Hello,

We sell cleaning appliances online and want to add a two-pad window cleaning robot with a remote. Our customers have tall panes whose outer faces they can't safely reach. The robot should cling to upright glass from one side and travel on its two round pads, wiping as it goes. We expect to sell 100,000 a year.

It has to pass behind blinds and between window bars, so please stay within 330 x 165 mm on the glass and 120 mm off it, cord and rope aside. Robot and remote together should weigh no more than 1.3 kg. Each pad must turn against 1.8 N m. On clean glass the robot should hold three times its own weight while cleaning. If the mains fails, it must sound an alarm and hold at least one and a half times its weight for 15 minutes. It must also notice window frames and the open edge of frameless glass.

It will run from our 24 V, 5 A adapter and draw about 80 W at work. The adapter's plug is 5.5 x 2.5 mm with an M8 x 0.75 locking collar. Our 3.6 mm safety rope must tie on. The pads work damp, with household window cleaner. People will pull the robot off the glass by hand, at up to 60 N.

Parcels get thrown about, so it should survive drops of 0.8 m in its carton. Customers must be able to change the cloths without tools. We refurbish returns, so our workshop needs to reach the working parts inside with a screwdriver.

The maker is a plastics moulder with an assembly line. Its moulds should open in one straight line, without side slides, and its people assemble by hand with screwdrivers and small presses.

Kind regards

# The design

Heights are measured from the glass. X runs along the body from the fan axis, and Y runs across it.

**What the glass asks for**

1. **Weight and grip.** I take the whole 1,090 g of robot and remote as hanging weight: 10.7 N. Three times that is 32 N of grip. At a friction of 0.5, the pads that grip must press with 64 N in all.

2. **Pad size.** The pads are 145 mm across at 150 mm centres, which leaves 5 mm between them. The fan should give about 3,900 Pa at work. On an effective 118 mm circle under each pad, that presses with 2 x π/4 x 0.118² x 3,900 = 85 N. At a sliding friction of 0.46, scrubbing then takes 0.46 x 42.5 N x 57.5 mm = 1.12 N m, and the air seal about 0.07. Pads of 165 mm would fill the permitted outline. Their scrubbing torque grows with the cube of the diameter, to 1.65 N m, so almost nothing of the 1.8 N m would be left, and no gap between the pads.

3. **Walking.** One pad stands as a foot while the other scrubs and the body swings. The foot's drive carries the scrubbing reaction of 1.12 N m, and the weight adds or removes up to 10.7 N x 75 mm = 0.80 N m. The controller must choose the spin so that the two oppose. The foot's own grip is only 0.5 x 42.5 N x 57.5 mm = 1.22 N m. The same friction must also carry the weight, so the foot may slip. This is the tightest point in the design: it needs the valve and the stronger fan named in the check below, and then testing.

**One fan for two pads**

4. **A central fan.** A fan over each pad would stand where the pad's gear has to be, and a second motor adds 156 g. One fan in the middle serves both pads through a duct 40 mm wide and 4.5 mm high. With an estimated leak of 2.5 l/s, each half carries 1.25 l/s at about 7 m/s, so little vacuum is lost on the way.

5. **Motor up into the handle.** The 545 motor's can runs from 36 to 86 mm above the glass, while the shell's face is at 61.5 mm. The user needs a handle anyway, so the motor stands inside its neck. The handle is 115 x 84 mm, with about 26 mm of finger room below it. Its top sets the height at 105 mm.

6. **Impeller.** It is 73 mm across and sits directly on the motor shaft. At 30,000 rpm its edge moves at 115 m/s. Rim stress is roughly density times speed squared, 1,360 x 115² = 18 MPa, hence glass-filled nylon. A shroud is welded on and the pair is balanced. Six vanes in the housing turn the swirling air inward, and it leaves past the motor and under the handle. Some also leaves through the base, past the drive motors.

**A hundred to one beside the fan**

7. **Two gear stages.** A 385 motor gives 32 mN m at 7,000 rpm. One worm stage of 100:1 at module 0.8 needs a wheel of 40 mm radius on the pad axis. It would reach to X = 35 mm and cut into the fan's wall at 40.5 mm. Its single-start worm would also be only about 62% efficient, giving 1.98 N m. I use a two-start worm on 44 teeth, then 11 teeth on 50: 22 x 4.55 = 100. At 72% efficiency this gives 32 mN m x 100 x 0.72 = 2.3 N m at 70 rpm.

8. **Gear materials.** The worm and pinion are brass, and the worm wheel is acetal. The 50-tooth gear is moulded in one with its spindle in glass-filled nylon. Its teeth carry 1.8 N m / 25 mm = 72 N, or 72 / (8 x 1 x 0.35) = 26 MPa.

9. **Bearings.** Two bearings, 18 mm apart, carry each spindle. A 21 N side drag at the glass loads the lower one with about 42 N and the upper with 21 N, and each also takes roughly half of the gear's 72 N. The upper one also takes the suction's thrust, 42.5 N at work. The lower one is sealed stainless steel because it faces damp air.

10. **A case split at the worm's axis.** The deck cover forms the lower half of both gear cases and each lid an upper half. All the half-round seats then draw straight out of the mould. The cases stand above the duct, so wet air from the cloths doesn't pass through the gears.

**Cloths, cord and power cuts**

11. **Pads.** Each cloth stretches over a ring that clicks on the wheel with six fingers. I estimate 25 N to fit it and 60 N to pull it off. Six dogs carry the torque, so the fingers only hold. A silicone lip seals each wheel to the base.

12. **Backup.** Four small lithium cells hold 14.8 V x 0.5 Ah = 7.4 Wh. They run only the fan and alarm, at about 20 W: 22 minutes. At 2,000 Pa the pads press with 44 N and hold 22 N, twice the weight. The robot can't walk home on this battery.

13. **Sensing and wiring.** Motor current shows frames and jams, a pressure sensor shows lost vacuum, and a gyro measures the swing. There are no encoders. No wire crosses a turning joint, and two forks on the fan housing hold the leads that pass it to the far end. The jack has two flats, so the locking collar can't turn it.

**How the pieces are made**

- Shell, handle, button, base, deck cover, lids, fan housing, wheels, rings and remote case: injection-moulded ABS, with the handle's rim chromed. At 100,000 a year the moulds are well used. Walls are mostly about 2 mm, and every piece draws along one line; the small barbs on rings and wire forks spring out of the tool.
- Spindle, impeller and shroud: injection-moulded PA6-GF30. Window and light pipes: moulded PC and acrylic.
- Worm: turned brass. Pinion: turned and hobbed brass. Worm wheel: moulded acetal with hobbed teeth.
- Air seals and keypad: pressed silicone. Gasket, battery tape and label: die cut. Cloths: sewn microfibre. Circuit boards: etched FR4 with soldered parts.
- Bought: motors, bearings, pins, clips, screws, battery, jack, connectors, sensors and rope.

**Building it and opening it again**

1. Stick the gasket on the base and press the large bearings into the deck cover.
2. Build and grease each gear train in its upturned lid. Close both lids on the deck cover, then screw the deck cover to the base.
3. Build the fan unit and screw it on. Add boards, hose and battery.
4. Fit window, button, jack and handle to the shell. Plug in its two leads on their service loops and close the body with six screws.
5. Add seals and wheels, then click on the clothed rings. Tie the rope and lock the plug.
6. Build the remote face down: keypad, board, back, cells, door.

For service, untie the rope, click off the rings and remove the six screws, which lie outside the wheels. The lower drive's lid is then in reach; the upper one lies under the main board. Take off the wheel to free its spindle.

**Check against the brief**

- Size: met, 295 x 145 x 105 mm against 330 x 165 x 120 mm.
- Mass: to be weighed. I count on 1,090 g with the remote, but a sum of estimated pieces gives about 1,180 g, only 9% inside 1.3 kg.
- 1.8 N m at each pad: not shown yet. The estimate is 2.3 N m, less 0.07 for the air seal. A rougher worm mesh, 60% efficient with the spur stage, could cut the drive to 32 mN m x 100 x 0.60 = 1.92 N m; the air seal takes 0.07 and leaves 1.85 N m, under 3% to spare. Motors of 25 mN m would leave only 1.43 N m there. The stronger ones draw 1.4 A instead of 1.1 and may weigh more than the 70 g I count for each. The mesh still needs its test, and so does the motors' heat at that current. Grippy glass (0.8) asks 2.0 N m. The motors' current limit allows 2.4 for a short time, and the controller eases the fan.
- Holding three times the weight while cleaning: missed. With both pads at rest the estimate is 4.0 times, but while one spins only the foot holds: 0.5 x 42.5 = 21 N, or 2.0 times at most, since the same friction also resists the scrubbing torque. The duct needs a valve that weakens the suction on the scrubbing pad and opens by itself in a power cut, and the fan must press the foot with more than 32 / 0.5 = 64 N, or about 5,900 Pa; how much more, and what it adds to the 80 W, has to be worked out.
- Holding in a power cut, with both pads at rest: to be tested. The estimate is 2.0 times the weight with the duct open to both pads; one pad alone would hold 0.5 x 22 = 11 N, or 1.0 times.
- 15 minutes and alarm: to be tested; 22 minutes calculated.
- 80 W from the 24 V, 5 A adapter: to be tested. Fan 52, scrubbing pad 19 and foot 8 make 79 W with the present fan. All motors at their ratings would take 146 W, so the controller limits the sum.
- Frames and open edges: to be tested. The one pressure sensor taps the upper half of the duct; once a valve parts the halves, the vacuum under both pads must be read.
- 60 N pull: to be tested. One shell screw taking it all sees 60 / (π x 2.9 x 8.7) = 0.8 MPa on its thread; the slotted underside of the handle needs the test.
- Plug: met, the jack is 5.5 x 2.5 mm with an M8 x 0.75 thread for the collar. Rope: it passes a 5 mm eye; the eye's strength is to be tested.
- Damp use: to be tested, with window cleaner too, which can crack ABS under stress; the ring's fingers and the screw bosses are the places to watch.
- 0.8 m carton drop: to be tested. The fan motor is held only at its foot, so I'd look there first.
- Cloth change: no tools; finger force to be tested.
- Screwdriver access: met for reaching the motors and gears. Changing the fan motor also means taking off a clip and pulling the pressed impeller.
- Moulds without side slides: met.
- Assembly with screwdrivers and small presses: missed for the impeller, whose shroud is welded ultrasonically and then balanced. Either the maker has the machines for that, which must be asked, or the impeller has to be bought in finished.

One more point is open, and the buyer must be asked about it: there is no emergency stop. The remote's stop key halts the pads but leaves the fan on, because stopping it would drop the robot.

**A foot that can slide while the other pad scrubs**

The model that follows still has the open duct, the one pressure sensor and the present fan. The foot's grip holds up release, as a robot that slides can leave the glass and hang on its rope.

design.py (build123d, millimetres) builds the pieces and their assembly, and ends with product, the parts list, where each made piece names the folder of its shop programs. Its other words: bodies: what moves as one, the first standing still; joins: how the copies of a body hold; joints: a tree, each at 0 in the pose drawn; holds_by: the pair that keeps a setting, or hand, or load; stops: copies that meet at the end of a range; couples: gears, screws, belts and cables; followers: pushed along until they touch; cables: drawn only; order: each copy with the way it comes from, and how far; show: about six seconds of the product at work; stands: false if it is held, hung or bolted down; mounted: what a wall, door or bench holds; slack: loose by nature, but captive; beside: lies by the product; in_place: wound, tied or threaded where it sits; yearly: how many are made in a year; spec: the ratings, loads, sizes and flows of such a product; turn: leaves its place by turning; drives: what moves each axis; tools: tool points with their payload. Part 1 of 3:

FILE: design.py
import math
from functools import cache

from build123d import *


# The robot's pieces are drawn with X toward the lamps, Y across the body and Z away from the glass.
CENTRE_HEIGHT = 260
DRAFT, FINE_DRAFT = 1.0, 0.6
WALL = 2.0
SCREW_D, PILOT_D, CLEAR_D, HEAD_ROOM_D, BOSS_D = 2.9, 2.3, 3.3, 6.2, 6.0  # thread-forming screws
SCREW_L, LONG_SCREW_L, WASHER_D, WASHER_T = 9.5, 13, 7, 0.5
CRUSH_RIBS, CRUSH = 8, 0.1  # ribs that grip a bearing in its moulded seat, and how far it flattens them
BOARD_T = 1.6

# Pads
PAD_X, PAD_D, CLOTH_T, HEM_R = 75, 145, 4, 56
RING_T, RING_BORE_R, RING_LEDGE_R, RING_LEDGE_Z, RING_TOP = 4, 50, 45, 5.2, 10.8
RING_RIBS, RIDGE_H, DOG_W = 24, 0.7, 6
CATCHES, CATCH_W, CATCH_T, CATCH_SLIT, CATCH_Z, CATCH_TOP = 6, 6, 0.95, 0.8, 10.5, 11.9
BARB, BARB_ANGLE = 0.5, 55  # about 25 N on, and 60 N off in a straight pull
WHEEL_TOP, WHEEL_RIB_Z, WHEEL_SEAT_Z, HUB_D, LUG, LUG_R = 9.5, 4.5, 7.4, 14.6, 8.8, 1.4
HUB_SQUARE, HUB_SQUARE_R, HUB_SQUARE_TOP, HUB_ROOM_D = 16.2, 6.4, 15.1, 18.6  # the wall round the lug's socket, and its hole in the deck cover
PORT_R, PORTS, SPOKE = (11.5, 25), 6, 4
COLLAR_R, COLLAR_Z, LIP_R, LIP_SQUEEZE, SEAL_KEYS, SEAL_KEY_R = 27.8, 11.3, 34, 0.4, 4, 29.7

# Base and the air duct in it
BODY_X, BODY_R = 72, 68  # centres and radius of the round ends
BASE_Z, FLOOR_Z, RIM_Z, TONGUE_H = 13.5, 15.5, 25, 1.8
BASE_ROWS = [(63.9, BASE_Z), (67.4, 16.7), (67.7, RIM_Z)]  # radius, height
TRAY_ROWS = [(63.2, FLOOR_Z), (65.4, 17.6), (65.6, RIM_Z + TONGUE_H)]
TONGUE_R = 66.6
DUCT_R, GASKET_T, GASKET_GAP, GASKET_W = 20, 1.5, 1.0, 3.4
DECK_Z, DECK_BOSS_Z, TOWER_Z = 20, 29, 34  # underside of the deck cover, its bosses, and where the shell's bosses stand on the base
DECK_SCREWS = [(s * x, s * y) for s in (1, -1) for x, y in ((34.5, 28), (34.5, -28), (107, -14), (94, 54), (0, 45))]
PEG_D, PEG_PLAY, PEG_CRUSH, DECK_PEGS = 3, 0.25, 0.03, [(43, -27), (-43, 27)]
SHELL_SCREWS = [(x, s * y) for x, y in ((124, 24), (0, 57), (-124, 24)) for s in (1, -1)]
BASE_VENTS = [(s * x, s * y) for s in (1, -1) for x, y in [(x, 55) for x in (-13, -9, 9, 13)] + [(43 + 4 * k, 43) for k in range(7)]]  # at the waist and under the drive motors
EYE_X, EYE_D, EYE_ROOF_Z, EYE_POCKET_R, SCOOP_R, SCOOP_Z = 133.5, 5, 21.5, 4.3, 6.5, 38

# Pad drives: a two-start worm on 44 teeth, then 11 teeth on 50, make 70 rpm of 7000. Each train is shut in a case above the air duct, with 3 g of PTFE grease
PRESSURE_ANGLE = 20
WORM_MODULE, STARTS, WORM_PITCH_D, WHEEL_TEETH, WHEEL_BACKLASH, WHEEL_FACE_W = 0.8, 2, 6.4, 44, 0.15, 6
MODULE, SHIFT, PINION_TEETH, PINION_BACKLASH, GEAR_TEETH, GEAR_BACKLASH = 1, 0.4, 11, 0.05, 50, 0.15
HELIX = math.degrees(math.asin(STARTS * WORM_MODULE / WORM_PITCH_D))
LEAD = math.pi * WORM_PITCH_D * math.tan(math.radians(HELIX))
WHEEL_PITCH_R = WORM_MODULE * WHEEL_TEETH / 2 / math.cos(math.radians(HELIX))
SPUR_CENTRES, IDLER_ANGLE = MODULE * (PINION_TEETH + GEAR_TEETH) / 2, 45
PAD_AT, IDLER_AT = (PAD_X, 0), (PAD_X + SPUR_CENTRES * math.cos(math.radians(IDLER_ANGLE)), SPUR_CENTRES * math.sin(math.radians(IDLER_ANGLE)))
WORM_Y, WORM_Z = IDLER_AT[1] + WHEEL_PITCH_R + WORM_PITCH_D / 2, 34  # the case is split at the worm's axis
MOTOR_D, MOTOR_L, MOTOR_X, MOTOR_SHAFT_D, MOTOR_TAB_R = 27.7, 38, 75, 2.3, 10.5  # 385 can; X of its front face
MOTOR_PILOT_D, MOTOR_PILOT_L, MOTOR_HOLE_R, MOTOR_KEY_X = 10, 2.5, 8, 54.5
WORM_X, WORM_SHANK_D, WORM_TEETH_L, WORM_BORE_L, WORM_L = 79, 4.2, 12, 8, 32.2  # X of its bored end
WORM_BEARING, MAIN_BEARING, TOP_BEARING = (3, 4.3, 7, 3), (12, 14.9, 21, 5), (8, 10.6, 16, 5)  # bore, inner ring, outside, width
WORM_BEARING_X, CHEEK_T, CHEEK_BORE = 106.5, 1.3, 5.6
WORM_CLIP, FAN_CLIP = (1.9, 1.64, 4.5, 0.5), (2.3, 1.94, 6, 0.6)  # groove, gap, outside, thickness
GEAR_Z, PINION_Z, PINION_BORE, IDLER_TOP = (22.5, 30.5), (22.4, 35), 4.1, 36.2
IDLER_PIN_D, IDLER_PIN_L, IDLER_PIN_Z, PIN_BOSS_D = 4, 22, 18, 7.6
PIN_FLOOR_Z = IDLER_PIN_Z - 0.7  # the pin is pressed home in the lid; its seat in the deck cover has room for the longest
GEAR_ROOM_R, IDLER_ROOM_R, TUNNEL_R, CASE_WALL, CEILING_Z = 26.3, 19.6, 4.5, 1.8, 38.6
TOP_BEARING_Z, LID_TOP = CEILING_Z - TOP_BEARING[3], CEILING_Z + CASE_WALL
HOOD_X, CRADLES_X, MOTOR_VENT = 49, (52, 70.5), (10.5, 17)  # the can lies open between its cradles, in the exhaust's way out
LID_SCREWS, DOWELS, DOWEL_TOP = [(52, 24), (52, -24), (98, -24), (120.5, 11), (82, 54.5)], [(44.5, 9), (118.5, 33.5)], 41
NIPPLE_AT, NIPPLE_TOP, HOSE_D, HOSE_BORE, HOSE_Z = (44, -18.5), 27, 4, 2.5, 54.8

# Fan
FAN_R, FAN_JOINT_Z, FAN_TOP_Z, FAN_MOTOR_Z, INLET_R = 40.5, 31, 38.5, 36, 13
FAN_MOTOR_D, FAN_MOTOR_L, FAN_PILOT_D, FAN_SHAFT_D, FAN_FLAT, FAN_HOLE_Y, FAN_TAB_Y = 35.8, 50, 13, 3.175, 1.2, 12.5, 13.5  # 545 can
FAN_COLLAR_R, FAN_COLLAR_Z, FAN_LEAD_ANGLE = 23.5, 57, -15
FORK_Y, FORK_BARB, FORKS = 30.5, 0.2, {1: (1.9, 9), -1: (1.4, 5.5)}  # the wire fork at each side: gap and depth
FAN_SCREWS = [(sx * 15.5, sy * 42.5) for sx in (1, -1) for sy in (1, -1)]
IMPELLER_R, BLADES, BLADE_T, BLADE_SWEEP, SHROUD_Z, IMPELLER_Z, IMPELLER_T = 36.5, 9, 1.3, 55, 22.8, 29.3, 1.5
BLADE_FOOT_T, WELD_DEPTH, WELD_SHEAR, TRIM_RING = 1.1, 0.7, 0.2, (1.2, 0.7)
IMPELLER_BORE = FAN_SHAFT_D - 0.035
VANES, VANE_T, VANE_SWEEP, VANE_Z = 6, 1.2, 50, 32.2

# Shell
SHELL_WALL = 2.2
FLANK_ROWS = [(BODY_R, RIM_Z), (67.6, 35.3), (65.2, 36.8), (56.2, 64)]  # skirt, ledge and flank: radius, height
SHOULDER_ROWS = [(105.5, 151.5, 24), (44, 118.5, 64)]  # half width, half length, height
CREST_Z, CREST_CROWN, FACE_Z, FACE_CROWN = 62.3, 4000, 61.5, 1500  # heights at the middle, and radii along the body
UNDER_FACE_Z = 53  # the openings in the face run through to here
DISH_X, DISH_ROWS = 75.5, [(27, 53), (47.7, 64)]
WINDOW_X, WINDOW_R, WINDOW_ARC_X, WINDOW_ARC_R, WINDOW_T = 71.5, 35.5, 60, 68, 1.1
LAMP_X, LAMP_PITCH, PIPE_D, PIPE_Z, PIPE_SEAT_Z = 89, 10.5, 3.2, 55.2, 56.4
LAMPS = [(LAMP_X, k * LAMP_PITCH) for k in (-1, 0, 1)]
SOUND_PITCH, SOUND_D = 4, 1.9
SOUND_HOLES = [(x, (k - (n - 1) / 2) * SOUND_PITCH) for x, n in ((109.5, 3), (113.5, 4)) for k in range(n)]
RECEIVER_X, RECEIVER_OPENING = 75, (20, 26)
LABEL_X, LABEL_W, LABEL_H, LABEL_T = -62.5, 50, 16, 0.3
BUTTON_X, BEZEL_D, BEZEL_TOP, BUTTON_D, BUTTON_TOP = -82, 16.6, 61, 11, 62.2
BEZEL_SEAT_Z, BUTTON_BOARD_Z, BUTTON_SCREW_Y, BUTTON_STOP_Z, BUTTON_TRAVEL = 56, 46.4, 14, 58.5, 1.0
SWITCH_H, SWITCH_BODY_H, SWITCH_TRAVEL = 5, 3.5, 1.3
JACK_X, JACK_Z, JACK_D, JACK_FLATS = -99.5, 57, 8, 7  # 5.5 x 2.5 socket with an M8 x 0.75 locking thread
PANEL_W, PANEL_DEPTH = 19, 0.6  # the recess round button and jack
CORD_Z, CORD_D, RELIEF_L = 78, 4.5, 22
ROPE_D, BIGHT_X, KNOT_AT = 3.6, -EYE_X - 0.4, (-146, 0, 32)

# Handle
NECK_R, NECK_Z, NECK_BORE_R, NECK_SCREW_R, NECK_BOSS_Z = 30.4, 59.8, 26, 24, 71.5
NECK_SCREWS = [(NECK_SCREW_R * math.cos(a), NECK_SCREW_R * math.sin(a)) for a in (math.radians(45 + 90 * k) for k in range(4))]
CAP_A, CAP_B, CAP_END_R = 50.5, 35, 33.5  # half length, half width and end radius of the cap's oval
DISH_Z, HANDLE_SEAM_Z, CAP_SEAT_Z, CAP_TOP, RIM_W = 88, 96, 101.8, 105, 7
CAP_SCREWS, CAP_BOSS_Z, CAP_HEAD_Z = [(sx * 39.5, sy * 13.5) for sx in (1, -1) for sy in (1, -1)], 94, 92.4
RIM_LEDGE_Z, RIM_PROP_ANGLES = CAP_SEAT_Z - 1.4, (20, 50, 80)
HANDLE_VENTS = [(s * (36.5 + 3.6 * k), 0) for k in range(4) for s in (1, -1)]

# Boards and battery
MAIN_BOARD_Z, MAIN_BOARD_R, MAIN_BOARD_EDGE_X, MAIN_BOARD_NOTCH = 43.5, 48.5, 50, (78.5, 27.5)
BASE_POSTS, LID_POST, LID_REST = [(91.5, -40.5), (119, 0)], (55.5, 0), (91.5, 40.5)
MAIN_SCREWS = [*BASE_POSTS, LID_POST]
SENSOR_BOARD_AT, SENSOR_BOARD_Z, SENSOR_BOARD_SIZE, PRESSURE_SENSOR_X = (61, -53), 24, (62, 16), 46
SENSOR_SCREWS = [(SENSOR_BOARD_AT[0] + s * 27, SENSOR_BOARD_AT[1]) for s in (1, -1)]
SERIES = {"VH": (3.96, 3.9, 13.4, 8.5), "XH": (2.5, 4.9, 11.5, 6.1), "PH": (2.0, 3.9, 7.6, 4.8)}  # JST side-entry headers: pitch, extra width, depth, height
SOCKETS = {  # series, poles, middle of the mouth, the way it faces
    "Inlet": ("VH", 2, (MAIN_BOARD_EDGE_X, 21), 180), "Battery": ("XH", 3, (MAIN_BOARD_EDGE_X, 10.5), 180), "Fan": ("VH", 3, (MAIN_BOARD_EDGE_X, -10.5), 180),
    "Button": ("PH", 2, (MAIN_BOARD_EDGE_X, -27), 180), "Lower": ("PH", 2, (MAIN_BOARD_EDGE_X, -35), 180),
    "Upper": ("PH", 2, (85, 47), 90), "Sensor": ("PH", 4, (76, -48), -90)}
PIN_SETBACK, VH_PIN_D = {"VH": 13.4, "XH": 9.2, "PH": 6.25}, 1.7  # from a header's mouth to its pins
PLUG_OUT, SENSOR_SOCKET_AT, SENSOR_PORT_H = 2, (76, -55), 9.5
PACK_AT, PACK_L, PACK_W, TAPE_T = (-56, 46.6), 52, 28.6, 1.0

# Remote, drawn with Y toward its emitter and Z out of its keys
REMOTE_W, REMOTE_L, REMOTE_T, REMOTE_SEAM_Z, REMOTE_WALL = 40, 152, 16, 9, 1.8
KEY_D, KEY_X, KEY_TOP, RING_KEY_Y, RING_KEY_D, OK_KEY_D = 10.6, 9.5, 17, 37.3, 31.6, 14.2
KEYS = [(s * KEY_X, y) for y in (61.4, 12.7, -8.6) for s in (-1, 1)] + [(0, 2.1)]
KEY_WEB_T, KEY_WEB_W, KEY_TRAVEL = 0.4, 1.2, 0.5  # about 1 N a key
ARROW_R, PILOT_LAMP_AT = 11.7, (-12.5, 70.8)
REMOTE_BOARD_Z, REMOTE_BOARD_Y, KEYPAD_TOP_Y, REMOTE_INNER_W = 11, (-15.6, 73), 68.8, 35
REMOTE_SCREWS, DOOR_SCREW, SMALL_PILOT_D, SMALL_CLEAR_D = [(0, 61.4), (0, -8.6)], (0, -70.5), 1.75, 2.5
BAY_Y, BAY_W, CELL_X, CELL_Z, CELL_D, CELL_L, DOOR_T = (-65.6, -18), 21.8, 5.4, 7, 10.3, 44.3, 1.5  # two AAA cells
SMALL_BOSS_D, SMALL_BOSS_Z, DOOR_CUP_D, BAY_WALL, BAY_TOP, BOARD_RIBS_Y = 4.2, 5, 6.8, 1.3, 12, (-5, 22, 52, 66)
CONTACT_T, STUD_H, EMITTER_Y = 0.3, 0.5, 71
REMOTE_AT, REMOTE_TURN, REMOTE_TILT, REMOTE_LEAN = (-19.5, -186.5, 78.7), 48, 12, 38


def stadium(half, r):
    """A slot along X, its ends of radius r centred half to each side."""
    with BuildSketch() as sketch:
        SlotCenterToCenter(2 * half, 2 * r)
    return sketch.sketch


def oval(grow):
    """The handle's outline of four arcs, grown by so much from the cap's edge."""
    centre, bulge = CAP_A - CAP_END_R, CAP_B - CAP_END_R
    angle = math.atan2(centre, (centre ** 2 - bulge ** 2) / (2 * bulge))
    x, y = centre + (CAP_END_R + grow) * math.sin(angle), (CAP_END_R + grow) * math.cos(angle)
    with BuildSketch() as sketch:
        with BuildLine():
            for s in (1, -1):
                ThreePointArc((s * x, -s * y), (s * (CAP_A + grow), 0), (s * x, s * y))
                ThreePointArc((s * x, s * y), (0, s * (CAP_B + grow)), (-s * x, s * y))
        make_face()
    return sketch.sketch


def oblong(length, width, r=0, at=(0, 0), angle=0):
    with BuildSketch() as sketch:
        with Locations(at):
            if r:
                RectangleRounded(length, width, r, rotation=angle)
            else:
                Rectangle(length, width, rotation=angle)
    return sketch.sketch


def sectors(r0, r1, count, spoke, angle=0):
    """The openings that radial spokes leave in a ring."""
    with BuildSketch() as sketch:
        Circle(r1)
        Circle(r0, mode=Mode.SUBTRACT)
        with PolarLocations(r1 / 2 + 1, count, angle):
            Rectangle(r1 + 2, spoke, mode=Mode.SUBTRACT)
        fillet(sketch.vertices(), 0.8)
    return sketch.sketch


def section(*points):
    """Half a section through the Z axis, from corners (r, z) or (r, z, corner radius)."""
    with BuildSketch(Plane.XZ) as sketch:
        with BuildLine():
            Polyline([p[:2] for p in points], close=True)
        make_face()
        for r, z, radius in (p for p in points if len(p) == 3):
            fillet(sketch.vertices().sort_by_distance((r, z, 0))[0], radius)
    return sketch.sketch


def level(sketch, z):
    return sketch.moved(Location((0, 0, z)))


def lean(height, draft=DRAFT):
    """What a wall of that height gains by its draft."""
    return abs(height) * math.tan(math.radians(draft))


def post(d, root, tip, mode=Mode.ADD):
    """At each current location, a drafted boss or core pin that is d across at its tip."""
    radii = (d / 2 + lean(tip - root), d / 2)
    with Locations((0, 0, (root + tip) / 2)):
        Cone(*(radii if tip > root else radii[::-1]), abs(tip - root), mode=mode)


def pin(d, z0, z1, mode=Mode.ADD):
    """At each current location, a straight pin or hole."""
    with Locations((0, 0, (z0 + z1) / 2)):
        Cylinder(d / 2, abs(z1 - z0), mode=mode)


def pilot(mouth, floor, d=PILOT_D):
    """At each current location, the cored hole of a thread-forming screw, d across at its mouth."""
    radii = (d / 2, d / 2 - lean(floor - mouth, FINE_DRAFT))
    with Locations((0, 0, (mouth + floor) / 2)):
        Cone(*(radii if floor > mouth else radii[::-1]), abs(floor - mouth), mode=Mode.SUBTRACT)


def block(length, width, root, tip, at=(0, 0), angle=0, r=0, mode=Mode.ADD):
    """A drafted rib, pad or pocket that measures length x width at its tip."""
    grow = lean(tip - root) * 0.7
    loft([level(oblong(length + 2 * grow, width + 2 * grow, r and r + grow, at, angle), root), level(oblong(length, width, r, at, angle), tip)], ruled=True, mode=mode)


def heading(a, b):
    return math.degrees(math.atan2(b[1] - a[1], b[0] - a[0]))


def rib(a, b, thick, root, tip):
    block(math.dist(a, b), thick, root, tip, ((a[0] + b[0]) / 2, (a[1] + b[1]) / 2), heading(a, b))


def polar(r, angle, centre=(0, 0)):
    return (centre[0] + r * math.cos(math.radians(angle)), centre[1] + r * math.sin(math.radians(angle)))


def toward_wall(x, y, r):
    """The point at radius r of the body's outline that lies straight outboard of x, y."""
    centre = max(-BODY_X, min(BODY_X, x))
    return polar(r, math.degrees(math.atan2(y, x - centre)), (centre, 0))


def edges_at(part, *heights):
    return part.edges().filter_by(lambda e: any(all(abs((e @ t).Z - z) < 1e-4 for t in (0, 0.3, 0.5)) for z in heights))


def face_z(x):
    """Height of the shell's crowned face."""
    return FACE_Z - FACE_CROWN + math.sqrt(FACE_CROWN ** 2 - x * x)


@cache
def crown(top, radius):
    """All that lies under an arc along the body."""
    with BuildPart() as part:
        with BuildSketch(Plane.XZ):
            with BuildLine():
                end = top - radius + math.sqrt(radius ** 2 - 160 ** 2)
                ThreePointArc((-160, end), (0, top), (160, end))
                Polyline((160, end), (160, 0), (-160, 0), (-160, end))
            make_face()
        extrude(amount=120, both=True)
    return part.part


@cache
def skin(inset=0.0):
    """The shell's outer body: skirt, ledge, flank, shoulder, crest and dish; or the same, so much further in."""
    shifts = [(1, 0), (1, 0.55), (0.84, 0.65), (1.05, 0)]
    with BuildPart() as dish:
        loft([level(stadium(DISH_X, r + 2.1 * inset), z) for r, z in DISH_ROWS], ruled=True)
        add(crown(FACE_Z - inset, FACE_CROWN), mode=Mode.SUBTRACT)
    with BuildPart() as part:
        loft([level(stadium(BODY_X, r - dr * inset), z - dz * inset) for (r, z), (dr, dz) in zip(FLANK_ROWS, shifts)], ruled=True)
        fillet(edges_at(part, *(z - dz * inset for (_, z), (_, dz) in zip(FLANK_ROWS[1:3], shifts[1:3]))), 1.5)
        loft([level(stadium(length - width + 0.5 * inset, width - 1.8 * inset), z) for width, length, z in SHOULDER_ROWS], ruled=True, mode=Mode.INTERSECT)
        add(crown(CREST_Z - inset, CREST_CROWN), mode=Mode.INTERSECT)
        add(dish.part, mode=Mode.SUBTRACT)
        if not inset:
            fillet(part.edges().filter_by(lambda e: min((e @ t).Z for t in (0, 0.5, 1)) > SCOOP_Z and e.length > 60), 3)
    return part.part


def eye_block(r, root, tip, side, mode=Mode.ADD):
    """A block of radius r round a rope eye that runs out through the tip of the body."""
    block(30, 2 * r, root, tip, (side * (EYE_X + 15 - r), 0), r=r - 0.3, mode=mode)


def window_outline(grow=0.0):
    with BuildSketch() as sketch:
        with Locations((WINDOW_X, 0)):
            Circle(WINDOW_R + grow)
            Rectangle(WINDOW_R, 2 * (WINDOW_R + grow), align=(Align.MAX, Align.CENTER))
        with Locations((WINDOW_ARC_X - WINDOW_ARC_R, 0)):
            Circle(WINDOW_ARC_R - grow, mode=Mode.SUBTRACT)
        fillet(sketch.vertices().group_by(Axis.X)[0], 3 + grow)
    return sketch.sketch


def face_recess(outline, depth):
    """A recess whose floor follows the crown of the shell's face."""
    with BuildPart() as part:
        extrude(level(outline, UNDER_FACE_Z), amount=15)
        add(crown(FACE_Z - depth, FACE_CROWN), mode=Mode.SUBTRACT)
    return part.part


LABEL_PLACE = Location((LABEL_X, 0, face_z(LABEL_X) - 0.15), (0, math.degrees(math.asin(LABEL_X / FACE_CROWN)), 0))


def make_top_shell():
    high = CREST_Z + 2
    with BuildPart() as inside:  # bosses, ribs and pads
        with Locations(*SHELL_SCREWS):
            post(BOSS_D, high, TOWER_Z)
        for x, y in SHELL_SCREWS:
            rib((x, y), toward_wall(x, y, BODY_R), 1.3, high, TOWER_Z + 1)
        for side in (1, -1):
            eye_block(EYE_D / 2 + WALL, high, RIM_Z + 1, side)
            eye_block(SCOOP_R + WALL, high, SCOOP_Z - WALL, side)
        for k in (-1, 0, 1):
            x = PACK_AT[0] + 16 * k
            rib((x, PACK_AT[1]), (x, BODY_R), 1.2, high, FLOOR_Z + TAPE_T + PACK_W + 0.4)
        post(2 * (NECK_R + WALL), high, NECK_Z - SHELL_WALL)
        with Locations(*LAMPS):
            post(PIPE_D + 3.2, high, PIPE_Z)
        with Locations((BUTTON_X, 0)):
            post(BEZEL_D + 3.4, high, BEZEL_SEAT_Z)
        with Locations((BUTTON_X, BUTTON_SCREW_Y), (BUTTON_X, -BUTTON_SCREW_Y)):
            post(BOSS_D - 0.6, high, BUTTON_BOARD_Z + BOARD_T)
        with Locations((JACK_X, 0)):
            post(JACK_D + 6, high, JACK_Z - 2.6)
        add(skin(0.8), mode=Mode.INTERSECT)
    with BuildPart() as part:
        add(skin())
        add(skin(SHELL_WALL), mode=Mode.SUBTRACT)
        add(inside.part)
        loft([level(stadium(BODY_X, TONGUE_R + 0.3), RIM_Z), level(stadium(BODY_X, TONGUE_R + 0.2), RIM_Z + TONGUE_H + 0.2)], ruled=True, mode=Mode.SUBTRACT)
        for x, y in SHELL_SCREWS:
            with Locations((x, y)):
                pilot(TOWER_Z, TOWER_Z + (13.5 if x else 17.5))
        # rope eyes
        for side in (1, -1):
            eye_block(SCOOP_R, high, SCOOP_Z, side, Mode.SUBTRACT)
        with Locations((EYE_X, 0), (-EYE_X, 0)):
            post(EYE_D, RIM_Z, SCOOP_Z, Mode.SUBTRACT)
        # seat of the handle, and the opening for the fan motor
        pin(2 * NECK_R + 0.5, NECK_Z, high, Mode.SUBTRACT)
        extrude(level(neck_opening(), FAN_COLLAR_Z), amount=5, mode=Mode.SUBTRACT)
        with Locations(*NECK_SCREWS):
            pin(CLEAR_D, FAN_COLLAR_Z, high, Mode.SUBTRACT)
        # window, lamps, receiver and sounder
        add(face_recess(window_outline(0.15), WINDOW_T), mode=Mode.SUBTRACT)
        with Locations(*LAMPS):
            post(PIPE_D + 0.2, PIPE_Z, PIPE_SEAT_Z, Mode.SUBTRACT)
            pin(PIPE_D + 1.4, PIPE_SEAT_Z, high, Mode.SUBTRACT)
        extrude(level(oblong(*RECEIVER_OPENING, 1.5, (RECEIVER_X, 0)), UNDER_FACE_Z), amount=15, mode=Mode.SUBTRACT)
        with Locations(*SOUND_HOLES):
            pin(SOUND_D, UNDER_FACE_Z, high, Mode.SUBTRACT)
        # label, button and jack
        extrude(oblong(LABEL_H + 0.4, LABEL_W + 0.4, 3.2).moved(LABEL_PLACE), amount=1, mode=Mode.SUBTRACT)
        add(face_recess(stadium((BUTTON_X - JACK_X) / 2, PANEL_W / 2).moved(Pos((BUTTON_X + JACK_X) / 2, 0)), PANEL_DEPTH), mode=Mode.SUBTRACT)
        with Locations((BUTTON_X, 0)):
            pin(BEZEL_D + 0.3, UNDER_FACE_Z, high, Mode.SUBTRACT)
        with Locations((BUTTON_X, BUTTON_SCREW_Y), (BUTTON_X, -BUTTON_SCREW_Y)):
            pilot(BUTTON_BOARD_Z + BOARD_T, BUTTON_BOARD_Z + 11)
        extrude(jack_section(0.2).moved(Pos(JACK_X, 0, UNDER_FACE_Z)), amount=10, mode=Mode.SUBTRACT)
        with Locations((JACK_X, 0)):
            pin(JACK_D + 4, JACK_Z, high, Mode.SUBTRACT)
    return part.part


def jack_section(play=0.0):
    """The jack's shank, whose two flats keep it from turning in the shell."""
    with BuildSketch() as sketch:
        Circle((JACK_D + play) / 2)
        Rectangle(2 * JACK_D, JACK_FLATS + play, mode=Mode.INTERSECT)
    return sketch.sketch


def neck_opening():
    with BuildSketch() as sketch:
        Circle(NECK_BORE_R)
        with PolarLocations(NECK_SCREW_R + 3, 4, 45):
            SlotCenterToCenter(6, BOSS_D + 1.2, mode=Mode.SUBTRACT)
    return sketch.sketch


def make_window():
    with BuildPart() as part:
        add(face_recess(window_outline(), WINDOW_T))
        add(crown(FACE_Z, FACE_CROWN), mode=Mode.INTERSECT)
        with Locations(*LAMPS):
            pin(PIPE_D + 0.2, UNDER_FACE_Z, CREST_Z, Mode.SUBTRACT)
    return part.part


def make_light_pipe():
    r, top, collar = PIPE_D / 2, round(face_z(LAMP_X), 1), PIPE_SEAT_Z + 1.2
    with BuildPart() as part:
        revolve(section((0, PIPE_Z), (r - 0.1, PIPE_Z), (r, PIPE_SEAT_Z), (r + 0.55, PIPE_SEAT_Z), (r + 0.55, collar), (r, collar), (r - 0.03, top), (0, top)), Axis.Z)
    return part.part


def make_label():
    with BuildPart() as part:
        extrude(oblong(LABEL_H, LABEL_W, 3), amount=LABEL_T)
    return part.part


def make_bezel():
    """A sleeve that stands on the button board and is held down by the shell."""
    r, foot, bore, guide = BEZEL_D / 2, BUTTON_BOARD_Z + BOARD_T, BUTTON_D / 2 + 1.2, BUTTON_D / 2 + 0.15
    with BuildPart() as part:
        revolve(section((bore + 0.2, foot), (r - 0.1, foot), (r + 0.1, BEZEL_SEAT_Z - 1.2), (r + 1.2, BEZEL_SEAT_Z - 1.2), (r + 1.2, BEZEL_SEAT_Z), (r, BEZEL_SEAT_Z), (r - 0.08, BEZEL_TOP - 1.2, 1),
                        (r - 1.4, BEZEL_TOP, 1), (guide, BEZEL_TOP), (guide, BUTTON_STOP_Z), (bore, BUTTON_STOP_Z)), Axis.Z)
    return part.part


def make_button():
    """Its hollow stem presses the plunger, and then lands on the switch's housing."""
    r, skirt, stem = BUTTON_D / 2, BUTTON_STOP_Z - 3, BUTTON_BOARD_Z + BOARD_T + SWITCH_H
    foot, ceiling = BUTTON_BOARD_Z + BOARD_T + SWITCH_BODY_H + BUTTON_TRAVEL, BUTTON_TOP - 1.8
    with BuildPart() as part:
        revolve(section((0, ceiling), (1.2, ceiling), (1.3, stem), (2.05, stem), (2.1, foot), (2.7, foot), (2.8, ceiling), (r - 1.4, ceiling), (r - 1.25, skirt), (r + 1, skirt), (r + 1, BUTTON_STOP_Z),
                        (r, BUTTON_STOP_Z), (r - 0.05, BUTTON_TOP - 0.3, 0.8), (2, BUTTON_TOP), (0, BUTTON_TOP)), Axis.Z)
    return part.part


def make_handle_neck():
    """The neck with the handle's lower dish."""
    floor, edge, bore = DISH_Z + WALL, HANDLE_SEAM_Z - 2.5, NECK_R - WALL
    with BuildPart() as part:
        loft([level(oval(d), z) for d, z in ((0, DISH_Z), (RIM_W + 0.1, edge), (RIM_W + 0.2, HANDLE_SEAM_Z))], ruled=True)
        fillet(edges_at(part, DISH_Z, edge), 2)
        loft([level(oval(d), z) for d, z in ((RIM_W - 1, HANDLE_SEAM_Z), (RIM_W - 1.1, HANDLE_SEAM_Z + 0.8))], ruled=True)
        revolve(section((0, NECK_Z), (NECK_R, NECK_Z), (NECK_R + 0.5, DISH_Z, 3), (NECK_R + 4, DISH_Z), (NECK_R + 4, DISH_Z + 1), (0, DISH_Z + 1)), Axis.Z)
        loft([level(oval(d), z) for d, z in ((-0.7, floor), (RIM_W - 2.2, edge + 0.8), (RIM_W - 2.1, HANDLE_SEAM_Z + 1))], ruled=True, mode=Mode.SUBTRACT)
        revolve(section((0, NECK_Z + WALL), (bore, NECK_Z + WALL, 0.8), (bore + 0.5, floor, 4), (bore + 5, floor), (bore + 5, floor + 1), (0, floor + 1)), Axis.Z, mode=Mode.SUBTRACT)
        extrude(level(neck_opening(), NECK_Z), amount=WALL, mode=Mode.SUBTRACT)
        # bosses for the shell's screws
        with Locations(*NECK_SCREWS):
            post(BOSS_D - 0.4, NECK_Z + 1, NECK_BOSS_Z)
        for k in range(4):
            rib(polar(NECK_SCREW_R, 45 + 90 * k), polar(NECK_R - 1, 45 + 90 * k), 1.3, NECK_Z + 1, NECK_BOSS_Z - 1)
        with Locations(*NECK_SCREWS):
            pilot(NECK_Z, NECK_BOSS_Z)
        # props under the rim's ledge
        for side in (1, -1):
            for angle in (90 - side * 90 + s * a for a in RIM_PROP_ANGLES for s in (1, -1)):
                block(2.8, 1.2, DISH_Z + 1.2, RIM_LEDGE_Z, polar(CAP_END_R - 0.4, angle, (side * (CAP_A - CAP_END_R), 0)), angle)
        # towers for the cap's screws, and the exhaust slots
        with Locations(*CAP_SCREWS):
            post(HEAD_ROOM_D + 3.2, DISH_Z + 1, CAP_BOSS_Z)
            post(HEAD_ROOM_D, DISH_Z, CAP_HEAD_Z, Mode.SUBTRACT)
            pin(CLEAR_D, DISH_Z, CAP_BOSS_Z, Mode.SUBTRACT)
        with BuildSketch(Plane.XY.offset(DISH_Z)):
            with Locations(*HANDLE_VENTS):
                SlotOverall(14, 2, rotation=90)
        extrude(amount=WALL, mode=Mode.SUBTRACT)
    return part.part


def make_handle_rim():
    top, ledge = CAP_SEAT_Z + 1.5, RIM_LEDGE_Z
    with BuildPart() as part:
        loft([level(oval(d), z) for d, z in ((RIM_W, HANDLE_SEAM_Z), (RIM_W - 0.05, HANDLE_SEAM_Z + 1.5), (2.2, top))], ruled=True)
        fillet(edges_at(part, HANDLE_SEAM_Z + 1.5, top), 1)
        loft([level(oval(d), z) for d, z in ((RIM_W - 0.85, HANDLE_SEAM_Z), (RIM_W - 0.95, HANDLE_SEAM_Z + 0.9))], ruled=True, mode=Mode.SUBTRACT)
        loft([level(oval(d), z) for d, z in ((RIM_W - 2.6, HANDLE_SEAM_Z + 0.9), (1.3, ledge))], ruled=True, mode=Mode.SUBTRACT)
        loft([level(oval(d), z) for d, z in ((-1.85, ledge), (-1.9, CAP_SEAT_Z))], ruled=True, mode=Mode.SUBTRACT)
        loft([level(oval(d), z) for d, z in ((0.15, CAP_SEAT_Z), (0.2, top))], ruled=True, mode=Mode.SUBTRACT)
    return part.part


def make_handle_cap():
    under = CAP_TOP - WALL
    with BuildPart() as part:
        loft([level(oval(d), z) for d, z in ((0, CAP_SEAT_Z), (-0.05, CAP_TOP - 0.8), (-7, CAP_TOP))], ruled=True)
        fillet(edges_at(part, CAP_TOP), 25)
        fillet(edges_at(part, CAP_TOP - 0.8), 1.8)
        loft([level(oval(d), z) for d, z in ((-1.9, CAP_SEAT_Z), (-2.3, under - 0.5), (-9, under))], ruled=True, mode=Mode.SUBTRACT)
        with Locations(*CAP_SCREWS):
            post(BOSS_D - 0.4, under + 0.5, CAP_BOSS_Z)
            pilot(CAP_BOSS_Z, under)
    return part.part


@cache
def tray(inset=0.0):
    with BuildPart() as part:
        loft([level(stadium(BODY_X, r - inset), z + inset * k) for (r, z), k in zip(BASE_ROWS, (1, 0.4, 0))], ruled=True)
        if not inset:
            fillet(edges_at(part, BASE_Z, BASE_ROWS[1][1]), 2)
        loft([level(stadium(BODY_X, TONGUE_R), RIM_Z), level(stadium(BODY_X, TONGUE_R - 0.05), RIM_Z + TONGUE_H)], ruled=True)
    return part.part


def make_base():
    root, wall_top = FLOOR_Z - 0.5, DECK_Z - GASKET_GAP
    pads = [(PAD_X, 0), (-PAD_X, 0)]
    with BuildPart() as eyes:
        for side in (1, -1):
            eye_block(EYE_POCKET_R + 1.8, root, RIM_Z + TONGUE_H, side)
        add(tray(0.8), mode=Mode.INTERSECT)
    with BuildPart() as part:
        add(tray())
        loft([level(stadium(BODY_X, r), z) for r, z in TRAY_ROWS], ruled=True, mode=Mode.SUBTRACT)
        add(eyes.part)
        for side in (1, -1):
            eye_block(EYE_POCKET_R, BASE_Z - 1, EYE_ROOF_Z, side, Mode.SUBTRACT)
        with Locations((EYE_X, 0), (-EYE_X, 0)):
            post(EYE_D, EYE_ROOF_Z, RIM_Z + TONGUE_H, Mode.SUBTRACT)
        # air duct with its ports and seal collars
        loft([level(stadium(PAD_X, DUCT_R + 1.9), root), level(stadium(PAD_X, DUCT_R + 1.8), wall_top)], ruled=True)
        loft([level(stadium(PAD_X, DUCT_R), FLOOR_Z), level(stadium(PAD_X, DUCT_R + 0.1), wall_top)], ruled=True, mode=Mode.SUBTRACT)
        with Locations(*pads):
            add(revolve(section((PORT_R[1] + 0.8, BASE_Z), (PORT_R[1] + 0.9, COLLAR_Z), (COLLAR_R - 0.4, COLLAR_Z), (COLLAR_R, COLLAR_Z + 0.4), (COLLAR_R, BASE_Z)), Axis.Z, mode=Mode.PRIVATE))
            pin(2 * DUCT_R - 1, BASE_Z, FLOOR_Z, Mode.SUBTRACT)
        for centre in pads:
            for k in range(SEAL_KEYS):
                block(1.2, 3, BASE_Z, COLLAR_Z + 1.2, polar(SEAL_KEY_R, 360 / SEAL_KEYS * k, centre), 360 / SEAL_KEYS * k)
        # towers, pegs and posts
        for places, top in ((SHELL_SCREWS, TOWER_Z), (DECK_SCREWS, DECK_Z)):
            with Locations(*places):
                post(HEAD_ROOM_D + 3.2, root, top)
                post(HEAD_ROOM_D, BASE_Z, top - WALL, Mode.SUBTRACT)
                pin(CLEAR_D, BASE_Z, top, Mode.SUBTRACT)
        with Locations(*DECK_PEGS):
            add(peg(root, DECK_Z, DECK_Z + 2 * WALL + 1), rotation=(0, 0, heading(*DECK_PEGS)))
        with Locations(*SENSOR_SCREWS):
            post(BOSS_D - 0.2, root, SENSOR_BOARD_Z)
            pilot(SENSOR_BOARD_Z, FLOOR_Z - 0.3)
        with Locations(*BASE_POSTS):
            post(BOSS_D, root, MAIN_BOARD_Z)
            pilot(MAIN_BOARD_Z, MAIN_BOARD_Z - 10)
            post(3, BASE_Z, MAIN_BOARD_Z - 12, Mode.SUBTRACT)
        # battery pocket and exhaust slots
        for side in (1, -1):
            block(1.3, PACK_W - 8, root, RIM_Z + 1, (PACK_AT[0] + side * (PACK_L / 2 + 1.1), PACK_AT[1]))
        with BuildSketch(Plane.XY.offset(BASE_Z)):
            with Locations(*BASE_VENTS):
                SlotOverall(10, 2, rotation=90)
        extrude(amount=WALL, mode=Mode.SUBTRACT)
    return part.part


def peg(root, seat, tip):
    """A locating peg on a foot that ends at the seat. Four crush ribs centre it in the other piece's wall, and above that it tapers."""
    r, foot, rib_r = (PEG_D - PEG_PLAY) / 2, PEG_D / 2 + 0.3, 0.6
    with BuildPart() as ridge:
        revolve(section((0, seat), (rib_r, seat), (rib_r, seat + WALL), (rib_r / 3, seat + WALL + 1.5), (0, seat + WALL + 1.5)), Axis.Z)
    with BuildPart() as part:
        revolve(section((0, root), (foot + lean(seat - root), root), (foot, seat), (r, seat), (r, seat + WALL), (r - 0.5, tip), (0, tip)), Axis.Z)
        with PolarLocations(PEG_D / 2 + PEG_CRUSH - rib_r, 4):
            add(ridge.part)
    return part.part


def peg_holes(first, second, z):
    """A round hole for the first peg, and for the second a slot that points at it."""
    with BuildSketch(Plane.XY.offset(z)) as sketch:
        with Locations(first):
            Circle(PEG_D / 2)
        with Locations(second):
            SlotCenterToCenter(0.6, PEG_D, rotation=heading(first, second))
    return sketch.sketch


def bearing_seat(d, floor, mouth):
    """The room of a bearing: a drafted bore with a lead-in, and crush ribs that stand into it."""
    way, r, rib_r = math.copysign(1, mouth - floor), d / 2 + 0.05, 0.6
    with BuildPart() as ridge:
        revolve(section((0, floor), (rib_r, floor), (rib_r, mouth - 1.4 * way), (rib_r - 0.25, mouth - 0.6 * way), (0, mouth - 0.6 * way)), Axis.Z)
    with BuildPart() as part:
        revolve(section((0, floor), (r, floor), (r + lean(mouth - floor, FINE_DRAFT), mouth - 0.5 * way), (r + 0.4, mouth), (0, mouth)), Axis.Z)
        with PolarLocations(d / 2 - CRUSH + rib_r, CRUSH_RIBS, 180 / CRUSH_RIBS):
            add(ridge.part, mode=Mode.SUBTRACT)
    return part.part


def along_worm(d, x0, x1, mode=Mode.ADD):
    """A cylinder on the axis of motor and worm."""
    with Locations(((x0 + x1) / 2, WORM_Y, WORM_Z)):
        Cylinder(d / 2, x1 - x0, rotation=(0, 90, 0), mode=mode)


def hump(d, x0, x1, r=0):
    """The upper half of such a cylinder, with drafted ends."""
    with BuildPart() as part:
        block(x1 - x0, d + (0.1 if r else 2), WORM_Z, WORM_Z + d / 2 + 0.1, ((x0 + x1) / 2, WORM_Y), r=r)
        along_worm(d, x0 - 1, x1 + 1, Mode.INTERSECT)
    return part.part


def gear_room(grow, root, tip):
    """The room of output gear, worm wheel and worm, drafted from root to tip; grown, it is the outside of their case."""
    x0, x1, y0, y1 = MOTOR_X + WALL - grow, WORM_BEARING_X - CHEEK_T + grow, IDLER_AT[1], WORM_Y + TUNNEL_R + grow
    with BuildPart() as part:
        for centre, r in ((PAD_AT, GEAR_ROOM_R), (IDLER_AT, IDLER_ROOM_R)):
            with Locations(centre):
                post(2 * (r + grow), root, tip)
        block(x1 - x0, y1 - y0, root, tip, ((x0 + x1) / 2, (y0 + y1) / 2), r=0.5 + grow)
    return part.part


def toward_case(place):
    """The point inside the gear case that a boss beside it is tied to."""
    return min((PAD_AT, IDLER_AT, (WORM_X + 3, WORM_Y)), key=lambda point: math.dist(point, place))


def ears(places):
    with BuildSketch() as sketch:
        for place in places:
            SlotArc(Edge.make_line(place, toward_case(place)), BOSS_D + 1)
    return sketch.sketch


def worm_seats():
    """Half of each seat lies in the deck cover and half in the lid: the motor's pilot, and the worm's bearing with a cheek at each side."""
    along_worm(MOTOR_PILOT_D, MOTOR_X - 0.5, MOTOR_X + MOTOR_PILOT_L + 0.3, Mode.SUBTRACT)
    along_worm(WORM_BEARING[2], WORM_BEARING_X - 0.05, WORM_BEARING_X + WORM_BEARING[3] + 0.05, Mode.SUBTRACT)
    along_worm(CHEEK_BORE, WORM_BEARING_X - 3, NOSE_X - CASE_WALL, Mode.SUBTRACT)


def pin_seat(d, floor, mouth):
    """The blind hole of an idler pin, with its lead-in."""
    way = math.copysign(0.4, mouth - floor)
    with BuildPart() as part:
        revolve(section((0, floor), (d / 2, floor), (d / 2, mouth - way), (d / 2 + 0.3, mouth), (0, mouth)), Axis.Z)
    return part.part


NOSE_X, NOSE_W, NOSE_L, NOSE_R = WORM_X + WORM_L + 0.5 + CASE_WALL, WORM_BEARING[2] + 2 * CASE_WALL, 14, 4.5  # the case's end, round the worm's bearing
NOSE_POCKET_AT, NOSE_POCKET_Z = (NOSE_X - 4.5, WORM_Y), WORM_Z - NOSE_W / 2
MOTOR_VENT_AT, MOTOR_BED_Y = (sum(CRADLES_X) / 2 + 2, WORM_Y), WORM_Y + MOTOR_D / 2 + CASE_WALL + 0.7


def deck_outline():
    """The plate of one end; the other's is the same, turned."""
    with BuildSketch() as sketch:
        with Locations((PAD_X / 2, 0)):
            SlotCenterToCenter(PAD_X, 2 * (GEAR_ROOM_R + 3))
        with Locations(IDLER_AT):
            Circle(IDLER_ROOM_R + 3)
        add(oblong(50, 36, 3, (HOOD_X + 24, MOTOR_BED_Y - 18)))
        add(oblong(NOSE_L + 6, NOSE_W + 4, NOSE_R + 1, (NOSE_X - NOSE_L / 2 - 2, WORM_Y)))
        add(ears([*LID_SCREWS, *DOWELS, DECK_SCREWS[2]]))
        RectangleRounded(2 * DECK_PEGS[0][0] + 8, 2 * DECK_SCREWS[0][1] + BOSS_D + 1, 3.5)
        Circle(FAN_R + 1.5)
        RectangleRounded(40, 98, 4)
    return sketch.sketch

def make_deck_cover():
    """Closes the air duct; the lower halves of both gear cases and the fan's wall stand on it."""
    plate, fan_bore, pin_foot = DECK_Z + WALL, FAN_R - 2.3, PIN_FLOOR_Z - 1.4
    with BuildPart() as case:
        add(gear_room(CASE_WALL, plate, WORM_Z))
        block(NOSE_L, NOSE_W, plate, WORM_Z, (NOSE_X - NOSE_L / 2, WORM_Y), r=NOSE_R)
        rib((MOTOR_X + 1, WORM_Y), (MOTOR_X + 1, WORM_Y + MOTOR_D / 2 + CASE_WALL), 1.6, plate, WORM_Z)
        for place in LID_SCREWS + DOWELS:
            rib(place, toward_case(place), 1.4, plate, WORM_Z)
        with Locations(*LID_SCREWS):
            post(BOSS_D - 0.2, plate, WORM_Z)
        with Locations(*DOWELS):
            add(peg(plate, WORM_Z, DOWEL_TOP), rotation=(0, 0, heading(*DOWELS)))
        add(gear_room(0, WORM_Z, plate), mode=Mode.SUBTRACT)
        worm_seats()
    with BuildPart() as cradles:
        for x, start in zip(CRADLES_X, (LID_SCREWS[0][1], GEAR_ROOM_R + 1)):
            rib((x, start), (x, WORM_Y + MOTOR_D / 2 + CASE_WALL), 1.6, DECK_Z, WORM_Z)
            block(1.9, MOTOR_VENT[1] + 6, DECK_Z, WORM_Z - MOTOR_D / 2 - CASE_WALL, (x, WORM_Y))
        along_worm(MOTOR_D, HOOD_X, MOTOR_X, Mode.SUBTRACT)
    with BuildPart() as part:
        with BuildSketch(Plane.XY.offset(DECK_Z)):
            with PolarLocations(0, 2):
                add(deck_outline())
                with Locations((MOTOR_X, WORM_Y)):
                    Rectangle(MOTOR_L, MOTOR_VENT[1], align=(Align.MAX, Align.CENTER), mode=Mode.SUBTRACT)
            Circle(INLET_R + 1.8, mode=Mode.SUBTRACT)
        extrude(amount=WALL)
        # wall of the fan, with its bosses and those of the base's screws
        for places, top, thick in ((FAN_SCREWS, FAN_JOINT_Z, 1.4), (DECK_SCREWS, DECK_BOSS_Z, 2.2)):
            with Locations(*places):
                post(BOSS_D - 0.2, plate, top)
            for x, y in (place for place in places if math.hypot(*place) < FAN_R + BOSS_D):
                rib((x, y), (0.88 * x, 0.88 * y), thick, plate, top)
        revolve(section((fan_bore, plate), (FAN_R + 0.15, plate), (FAN_R, FAN_JOINT_Z), (fan_bore + 1.2, FAN_JOINT_Z), (fan_bore + 1.2, FAN_JOINT_Z - 1.4), (fan_bore + 0.15, FAN_JOINT_Z - 1.4)), Axis.Z)
        with Locations(*FAN_SCREWS):
            pilot(FAN_JOINT_Z, DECK_Z)
        with Locations(*DECK_SCREWS):
            pilot(DECK_Z, DECK_BOSS_Z)
        # gear cases, with the seats of the main bearings and of the idler pins
        with PolarLocations(0, 2):
            add([case.part, cradles.part])
            with Locations(*LID_SCREWS):
                pilot(WORM_Z, plate - 0.4)
            with Locations(PAD_AT):
                post(MAIN_BEARING[2] + 3.8, DECK_Z, BASE_Z)
                add(bearing_seat(MAIN_BEARING[2], FLOOR_Z, plate), mode=Mode.SUBTRACT)
                pin(HUB_ROOM_D, BASE_Z, FLOOR_Z, Mode.SUBTRACT)
            with Locations(IDLER_AT):
                post(PIN_BOSS_D, DECK_Z, pin_foot)
                post(PIN_BOSS_D, plate, PINION_Z[0])
                add(pin_seat(IDLER_PIN_D + 0.04, PIN_FLOOR_Z, PINION_Z[0]), mode=Mode.SUBTRACT)
        for side in (1, -1):
            block(4.2, NOSE_W - 4.2, DECK_Z, NOSE_POCKET_Z, (side * NOSE_POCKET_AT[0], side * WORM_Y), r=1.5, mode=Mode.SUBTRACT)
        extrude(peg_holes(*DECK_PEGS, DECK_Z), amount=WALL, mode=Mode.SUBTRACT)
        with Locations(NIPPLE_AT):
            post(3, plate, NIPPLE_TOP)
            pin(1.2, DECK_Z, NIPPLE_TOP, Mode.SUBTRACT)
    return part.part


def make_gear_lid():
    """The upper half of a gear case. It clamps the motor, and its bearing takes the pad's thrust."""
    root, pin_top, can_top = CEILING_Z + 0.5, IDLER_PIN_Z + IDLER_PIN_L, WORM_Z + MOTOR_D / 2
    with BuildPart() as part:
        add(gear_room(CASE_WALL - 0.1, WORM_Z, LID_TOP))
        fillet(edges_at(part, LID_TOP), 1.2)
        with BuildSketch(Plane.XY.offset(WORM_Z)):
            add(ears(LID_SCREWS + DOWELS))
            SlotArc(Edge.make_line(LID_SCREWS[0], (MOTOR_X, GEAR_ROOM_R + 1)), BOSS_D + 1)
        extrude(amount=WALL)
        add([hump(MOTOR_D + 2 * CASE_WALL, HOOD_X, MOTOR_X + CASE_WALL), hump(NOSE_W, NOSE_X - NOSE_L, NOSE_X, NOSE_R)])
        add([gear_room(0, WORM_Z, CEILING_Z), hump(MOTOR_D, HOOD_X - 2, MOTOR_X)], mode=Mode.SUBTRACT)
        worm_seats()
        block(*MOTOR_VENT, can_top + 3, can_top - 4, MOTOR_VENT_AT, r=1.5, mode=Mode.SUBTRACT)
        block(3.4, 2.5, can_top + 0.5, can_top - 1.3, (MOTOR_KEY_X, WORM_Y))  # keys into a slot of the can
        # seats of the upper bearing and of the idler pin
        for angle in range(120, 361, 60):
            rib(polar(TOP_BEARING[2] / 2 + 1, angle, PAD_AT), polar(GEAR_ROOM_R + 0.8, angle, PAD_AT), 1.2, root, WORM_Z + 0.5)
        with Locations(PAD_AT):
            post(TOP_BEARING[2] + 3.6, root, TOP_BEARING_Z)
            add(bearing_seat(TOP_BEARING[2], CEILING_Z, TOP_BEARING_Z), mode=Mode.SUBTRACT)
            pin(TOP_BEARING[1] + 2, CEILING_Z, CEILING_Z + 0.4, Mode.SUBTRACT)
        with Locations(IDLER_AT):
            post(PIN_BOSS_D, root, IDLER_TOP + 0.2)
            post(PIN_BOSS_D, LID_TOP, pin_top + 1.4)
            add(pin_seat(IDLER_PIN_D - 0.05, pin_top, IDLER_TOP + 0.2), mode=Mode.SUBTRACT)
        # post and rest of the main board
        with Locations(LID_POST):
            post(BOSS_D - 0.4, LID_TOP, MAIN_BOARD_Z)
            post(BOSS_D - 0.4, root, TOP_BEARING_Z)
            pilot(MAIN_BOARD_Z, TOP_BEARING_Z + 1.3)
        block(6, 1.3, LID_TOP, MAIN_BOARD_Z, LID_REST)
        with Locations(*LID_SCREWS):
            pin(CLEAR_D, WORM_Z, WORM_Z + WALL, Mode.SUBTRACT)
        extrude(peg_holes(*DOWELS, WORM_Z), amount=WALL, mode=Mode.SUBTRACT)
    return part.part


GASKET_R = (DUCT_R + 0.95 - GASKET_W / 2, DUCT_R + 0.95 + GASKET_W / 2)


def make_gasket():
    """A closed loop on the duct's wall."""
    with BuildPart() as part:
        with BuildSketch():
            SlotCenterToCenter(2 * PAD_X, 2 * GASKET_R[1])
            SlotCenterToCenter(2 * PAD_X, 2 * GASKET_R[0], mode=Mode.SUBTRACT)
        extrude(amount=GASKET_T)
    return part.part


def wire_fork(gap, depth):
    """Two barbed prongs; the wires are pressed in between them, one above the other."""
    inner, outer = gap / 2, gap / 2 + 1.3
    with BuildPart() as prong:
        with BuildSketch(Plane.YZ):
            with BuildLine():
                Polyline((inner - 0.04, -0.5), (outer + 0.1, -0.5), (outer - 0.1, depth + 1.6), (inner + 0.25, depth + 1.6), (inner - FORK_BARB, depth + 0.6), (inner, depth), close=True)
            make_face()
        extrude(amount=3, both=True)
        block(4, 8, -0.5, depth + 1.6, mode=Mode.INTERSECT)
    with BuildPart() as part:
        with PolarLocations(0, 2):
            add(prong.part)
    return part.part


def vane(thick):
    """A return vane in plan. Its outer end leaves the wall along the swirl of the impeller, which turns anticlockwise."""
    inner, outer = FAN_COLLAR_R + 1, FAN_R - 2
    with BuildSketch() as sketch:
        with BuildLine() as line:
            ThreePointArc(polar(inner, 0), polar((inner + outer) / 2, -0.3 * VANE_SWEEP), polar(outer, -VANE_SWEEP))
        SlotArc(line.edge(), thick)
    return sketch.sketch


def make_fan_housing():
    """A dome over the impeller that leads the air back in and up round the motor."""
    bore, ceiling, pad, collar = FAN_R - 2.3, FAN_TOP_Z - WALL, FAN_MOTOR_Z - WALL, FAN_COLLAR_R
    seat, root = FAN_MOTOR_D / 2 + 0.5, ceiling + 0.5
    with BuildPart() as vanes:
        for k in range(VANES):
            loft([level(vane(VANE_T + 2 * lean(z - VANE_Z)), z).rotate(Axis.Z, 360 / VANES * k) for z in (VANE_Z, root)], ruled=True)
        revolve(section((0, FAN_JOINT_Z), (bore + 1.2, FAN_JOINT_Z), (bore + 1.2, root + 0.5, 5), (0, root + 0.5)), Axis.Z, mode=Mode.INTERSECT)
    with BuildPart() as part:
        revolve(section((FAN_PILOT_D / 2 + 0.05, pad), (collar + 1.7, pad), (collar + 1.8, ceiling), (bore - 0.1, ceiling, 4), (bore + 0.05, FAN_JOINT_Z - 1.2), (bore + 1, FAN_JOINT_Z - 1.2), (bore + 1.05, FAN_JOINT_Z),
                        (FAN_R, FAN_JOINT_Z), (FAN_R - 0.15, FAN_TOP_Z, 5.5), (collar + 2, FAN_TOP_Z, 1), (collar + 1.75, FAN_COLLAR_Z), (collar + 0.2, FAN_COLLAR_Z), (collar - 0.05, FAN_MOTOR_Z + 1),
                        (seat, FAN_MOTOR_Z + 1), (seat - 0.3, FAN_MOTOR_Z), (FAN_PILOT_D / 2 + 0.05, FAN_MOTOR_Z)), Axis.Z)
        extrude(level(sectors(seat + 0.9, collar - 0.4, VANES, 3.5), pad), amount=3, mode=Mode.SUBTRACT)
        add(vanes.part)
        for x, y in FAN_SCREWS:
            block(10, 7.4, FAN_JOINT_Z, FAN_JOINT_Z + WALL, polar(FAN_R + 3.8, math.degrees(math.atan2(y, x))), math.degrees(math.atan2(y, x)), r=1.5)
        for angle, width, depth in [(45 + 90 * k, 9, 3.5) for k in range(4)] + [(FAN_LEAD_ANGLE, 6.5, 6.5)]:
            block(8, width, FAN_COLLAR_Z + 1, FAN_COLLAR_Z - depth, polar(collar + 1, angle), angle, mode=Mode.SUBTRACT)
        for side, fork in FORKS.items():
            with Locations((0, side * FORK_Y, FAN_TOP_Z)):
                add(wire_fork(*fork))
        with Locations(*FAN_SCREWS, (0, FAN_HOLE_Y), (0, -FAN_HOLE_Y)):
            pin(CLEAR_D, FAN_JOINT_Z, FAN_MOTOR_Z, Mode.SUBTRACT)
    return part.part


def blade(thick):
    """A backward-curved blade in plan."""
    inner, outer = INLET_R + 2.5, IMPELLER_R - 1.2
    with BuildSketch() as sketch:
        with BuildLine() as line:
            ThreePointArc(polar(inner, 0), polar((inner + outer) / 2, -0.6 * BLADE_SWEEP), polar(outer, -BLADE_SWEEP))
        SlotArc(line.edge(), thick)
    return sketch.sketch


def flatted_bore(d, flat):
    with BuildSketch() as sketch:
        Circle(d / 2)
        with Locations((flat, 0)):
            Rectangle(d, d, align=(Align.MIN, Align.CENTER), mode=Mode.SUBTRACT)
    return sketch.sketch


def make_impeller():
    """Back plate, hub and blades. Once the shroud is welded on, the ring on its back is trimmed until it is balanced to grade G6.3."""
    top, foot, (ring_w, ring_h) = IMPELLER_Z + IMPELLER_T, SHROUD_Z + IMPELLER_T - WELD_DEPTH, TRIM_RING
    with BuildPart() as part:
        revolve(section((0, SHROUD_Z), (3.2, SHROUD_Z), (3.5, IMPELLER_Z, 1.5), (IMPELLER_R, IMPELLER_Z), (IMPELLER_R, top + ring_h), (IMPELLER_R - ring_w, top + ring_h), (IMPELLER_R - ring_w - 0.1, top),
                        (4.4, top), (4.3, top + ring_h), (0, top + ring_h)), Axis.Z)
        for k in range(BLADES):
            loft([level(blade(thick), z).rotate(Axis.Z, 360 / BLADES * k) for thick, z in ((BLADE_FOOT_T, foot), (BLADE_T, IMPELLER_Z))], ruled=True)
        extrude(level(flatted_bore(IMPELLER_BORE, FAN_FLAT), SHROUD_Z), amount=top - SHROUD_Z, mode=Mode.SUBTRACT)
        revolve(section((0, top - 0.6), (IMPELLER_BORE / 2, top - 0.6), (IMPELLER_BORE / 2 + 0.4, top), (IMPELLER_BORE / 2 + 0.45, top + ring_h), (0, top + ring_h)), Axis.Z, mode=Mode.SUBTRACT)
    return part.part


def make_impeller_shroud():
    """Its grooves are narrower than the blades: they centre it, and shear as it is welded on ultrasonically."""
    top = SHROUD_Z + IMPELLER_T
    rows = ((BLADE_FOOT_T - WELD_SHEAR, top - WELD_DEPTH), (BLADE_FOOT_T - WELD_SHEAR, top - 0.2), (BLADE_T, top))
    with BuildPart() as part:
        revolve(section((INLET_R - 0.1, DECK_Z), (INLET_R + 1.2, DECK_Z), (INLET_R + 1.3, SHROUD_Z - 0.2), (IMPELLER_R, SHROUD_Z - 0.2), (IMPELLER_R, top), (INLET_R, top, 1.2)), Axis.Z)
        for k in range(BLADES):
            loft([level(blade(width), z).rotate(Axis.Z, 360 / BLADES * k) for width, z in rows], ruled=True, mode=Mode.SUBTRACT)
    return part.part


WORM_MESH, WORM_SHOULDER = IDLER_AT[0] - WORM_X, WORM_BEARING_X - WORM_X  # from the bored end
WORM_TIP_R, WORM_ROOT_R = WORM_PITCH_D / 2 + WORM_MODULE - 0.1, WORM_PITCH_D / 2 - 1.25 * WORM_MODULE
WORM_GROOVE = WORM_SHOULDER + WORM_BEARING[3]
WORM_BORE_D = MOTOR_SHAFT_D - 0.03
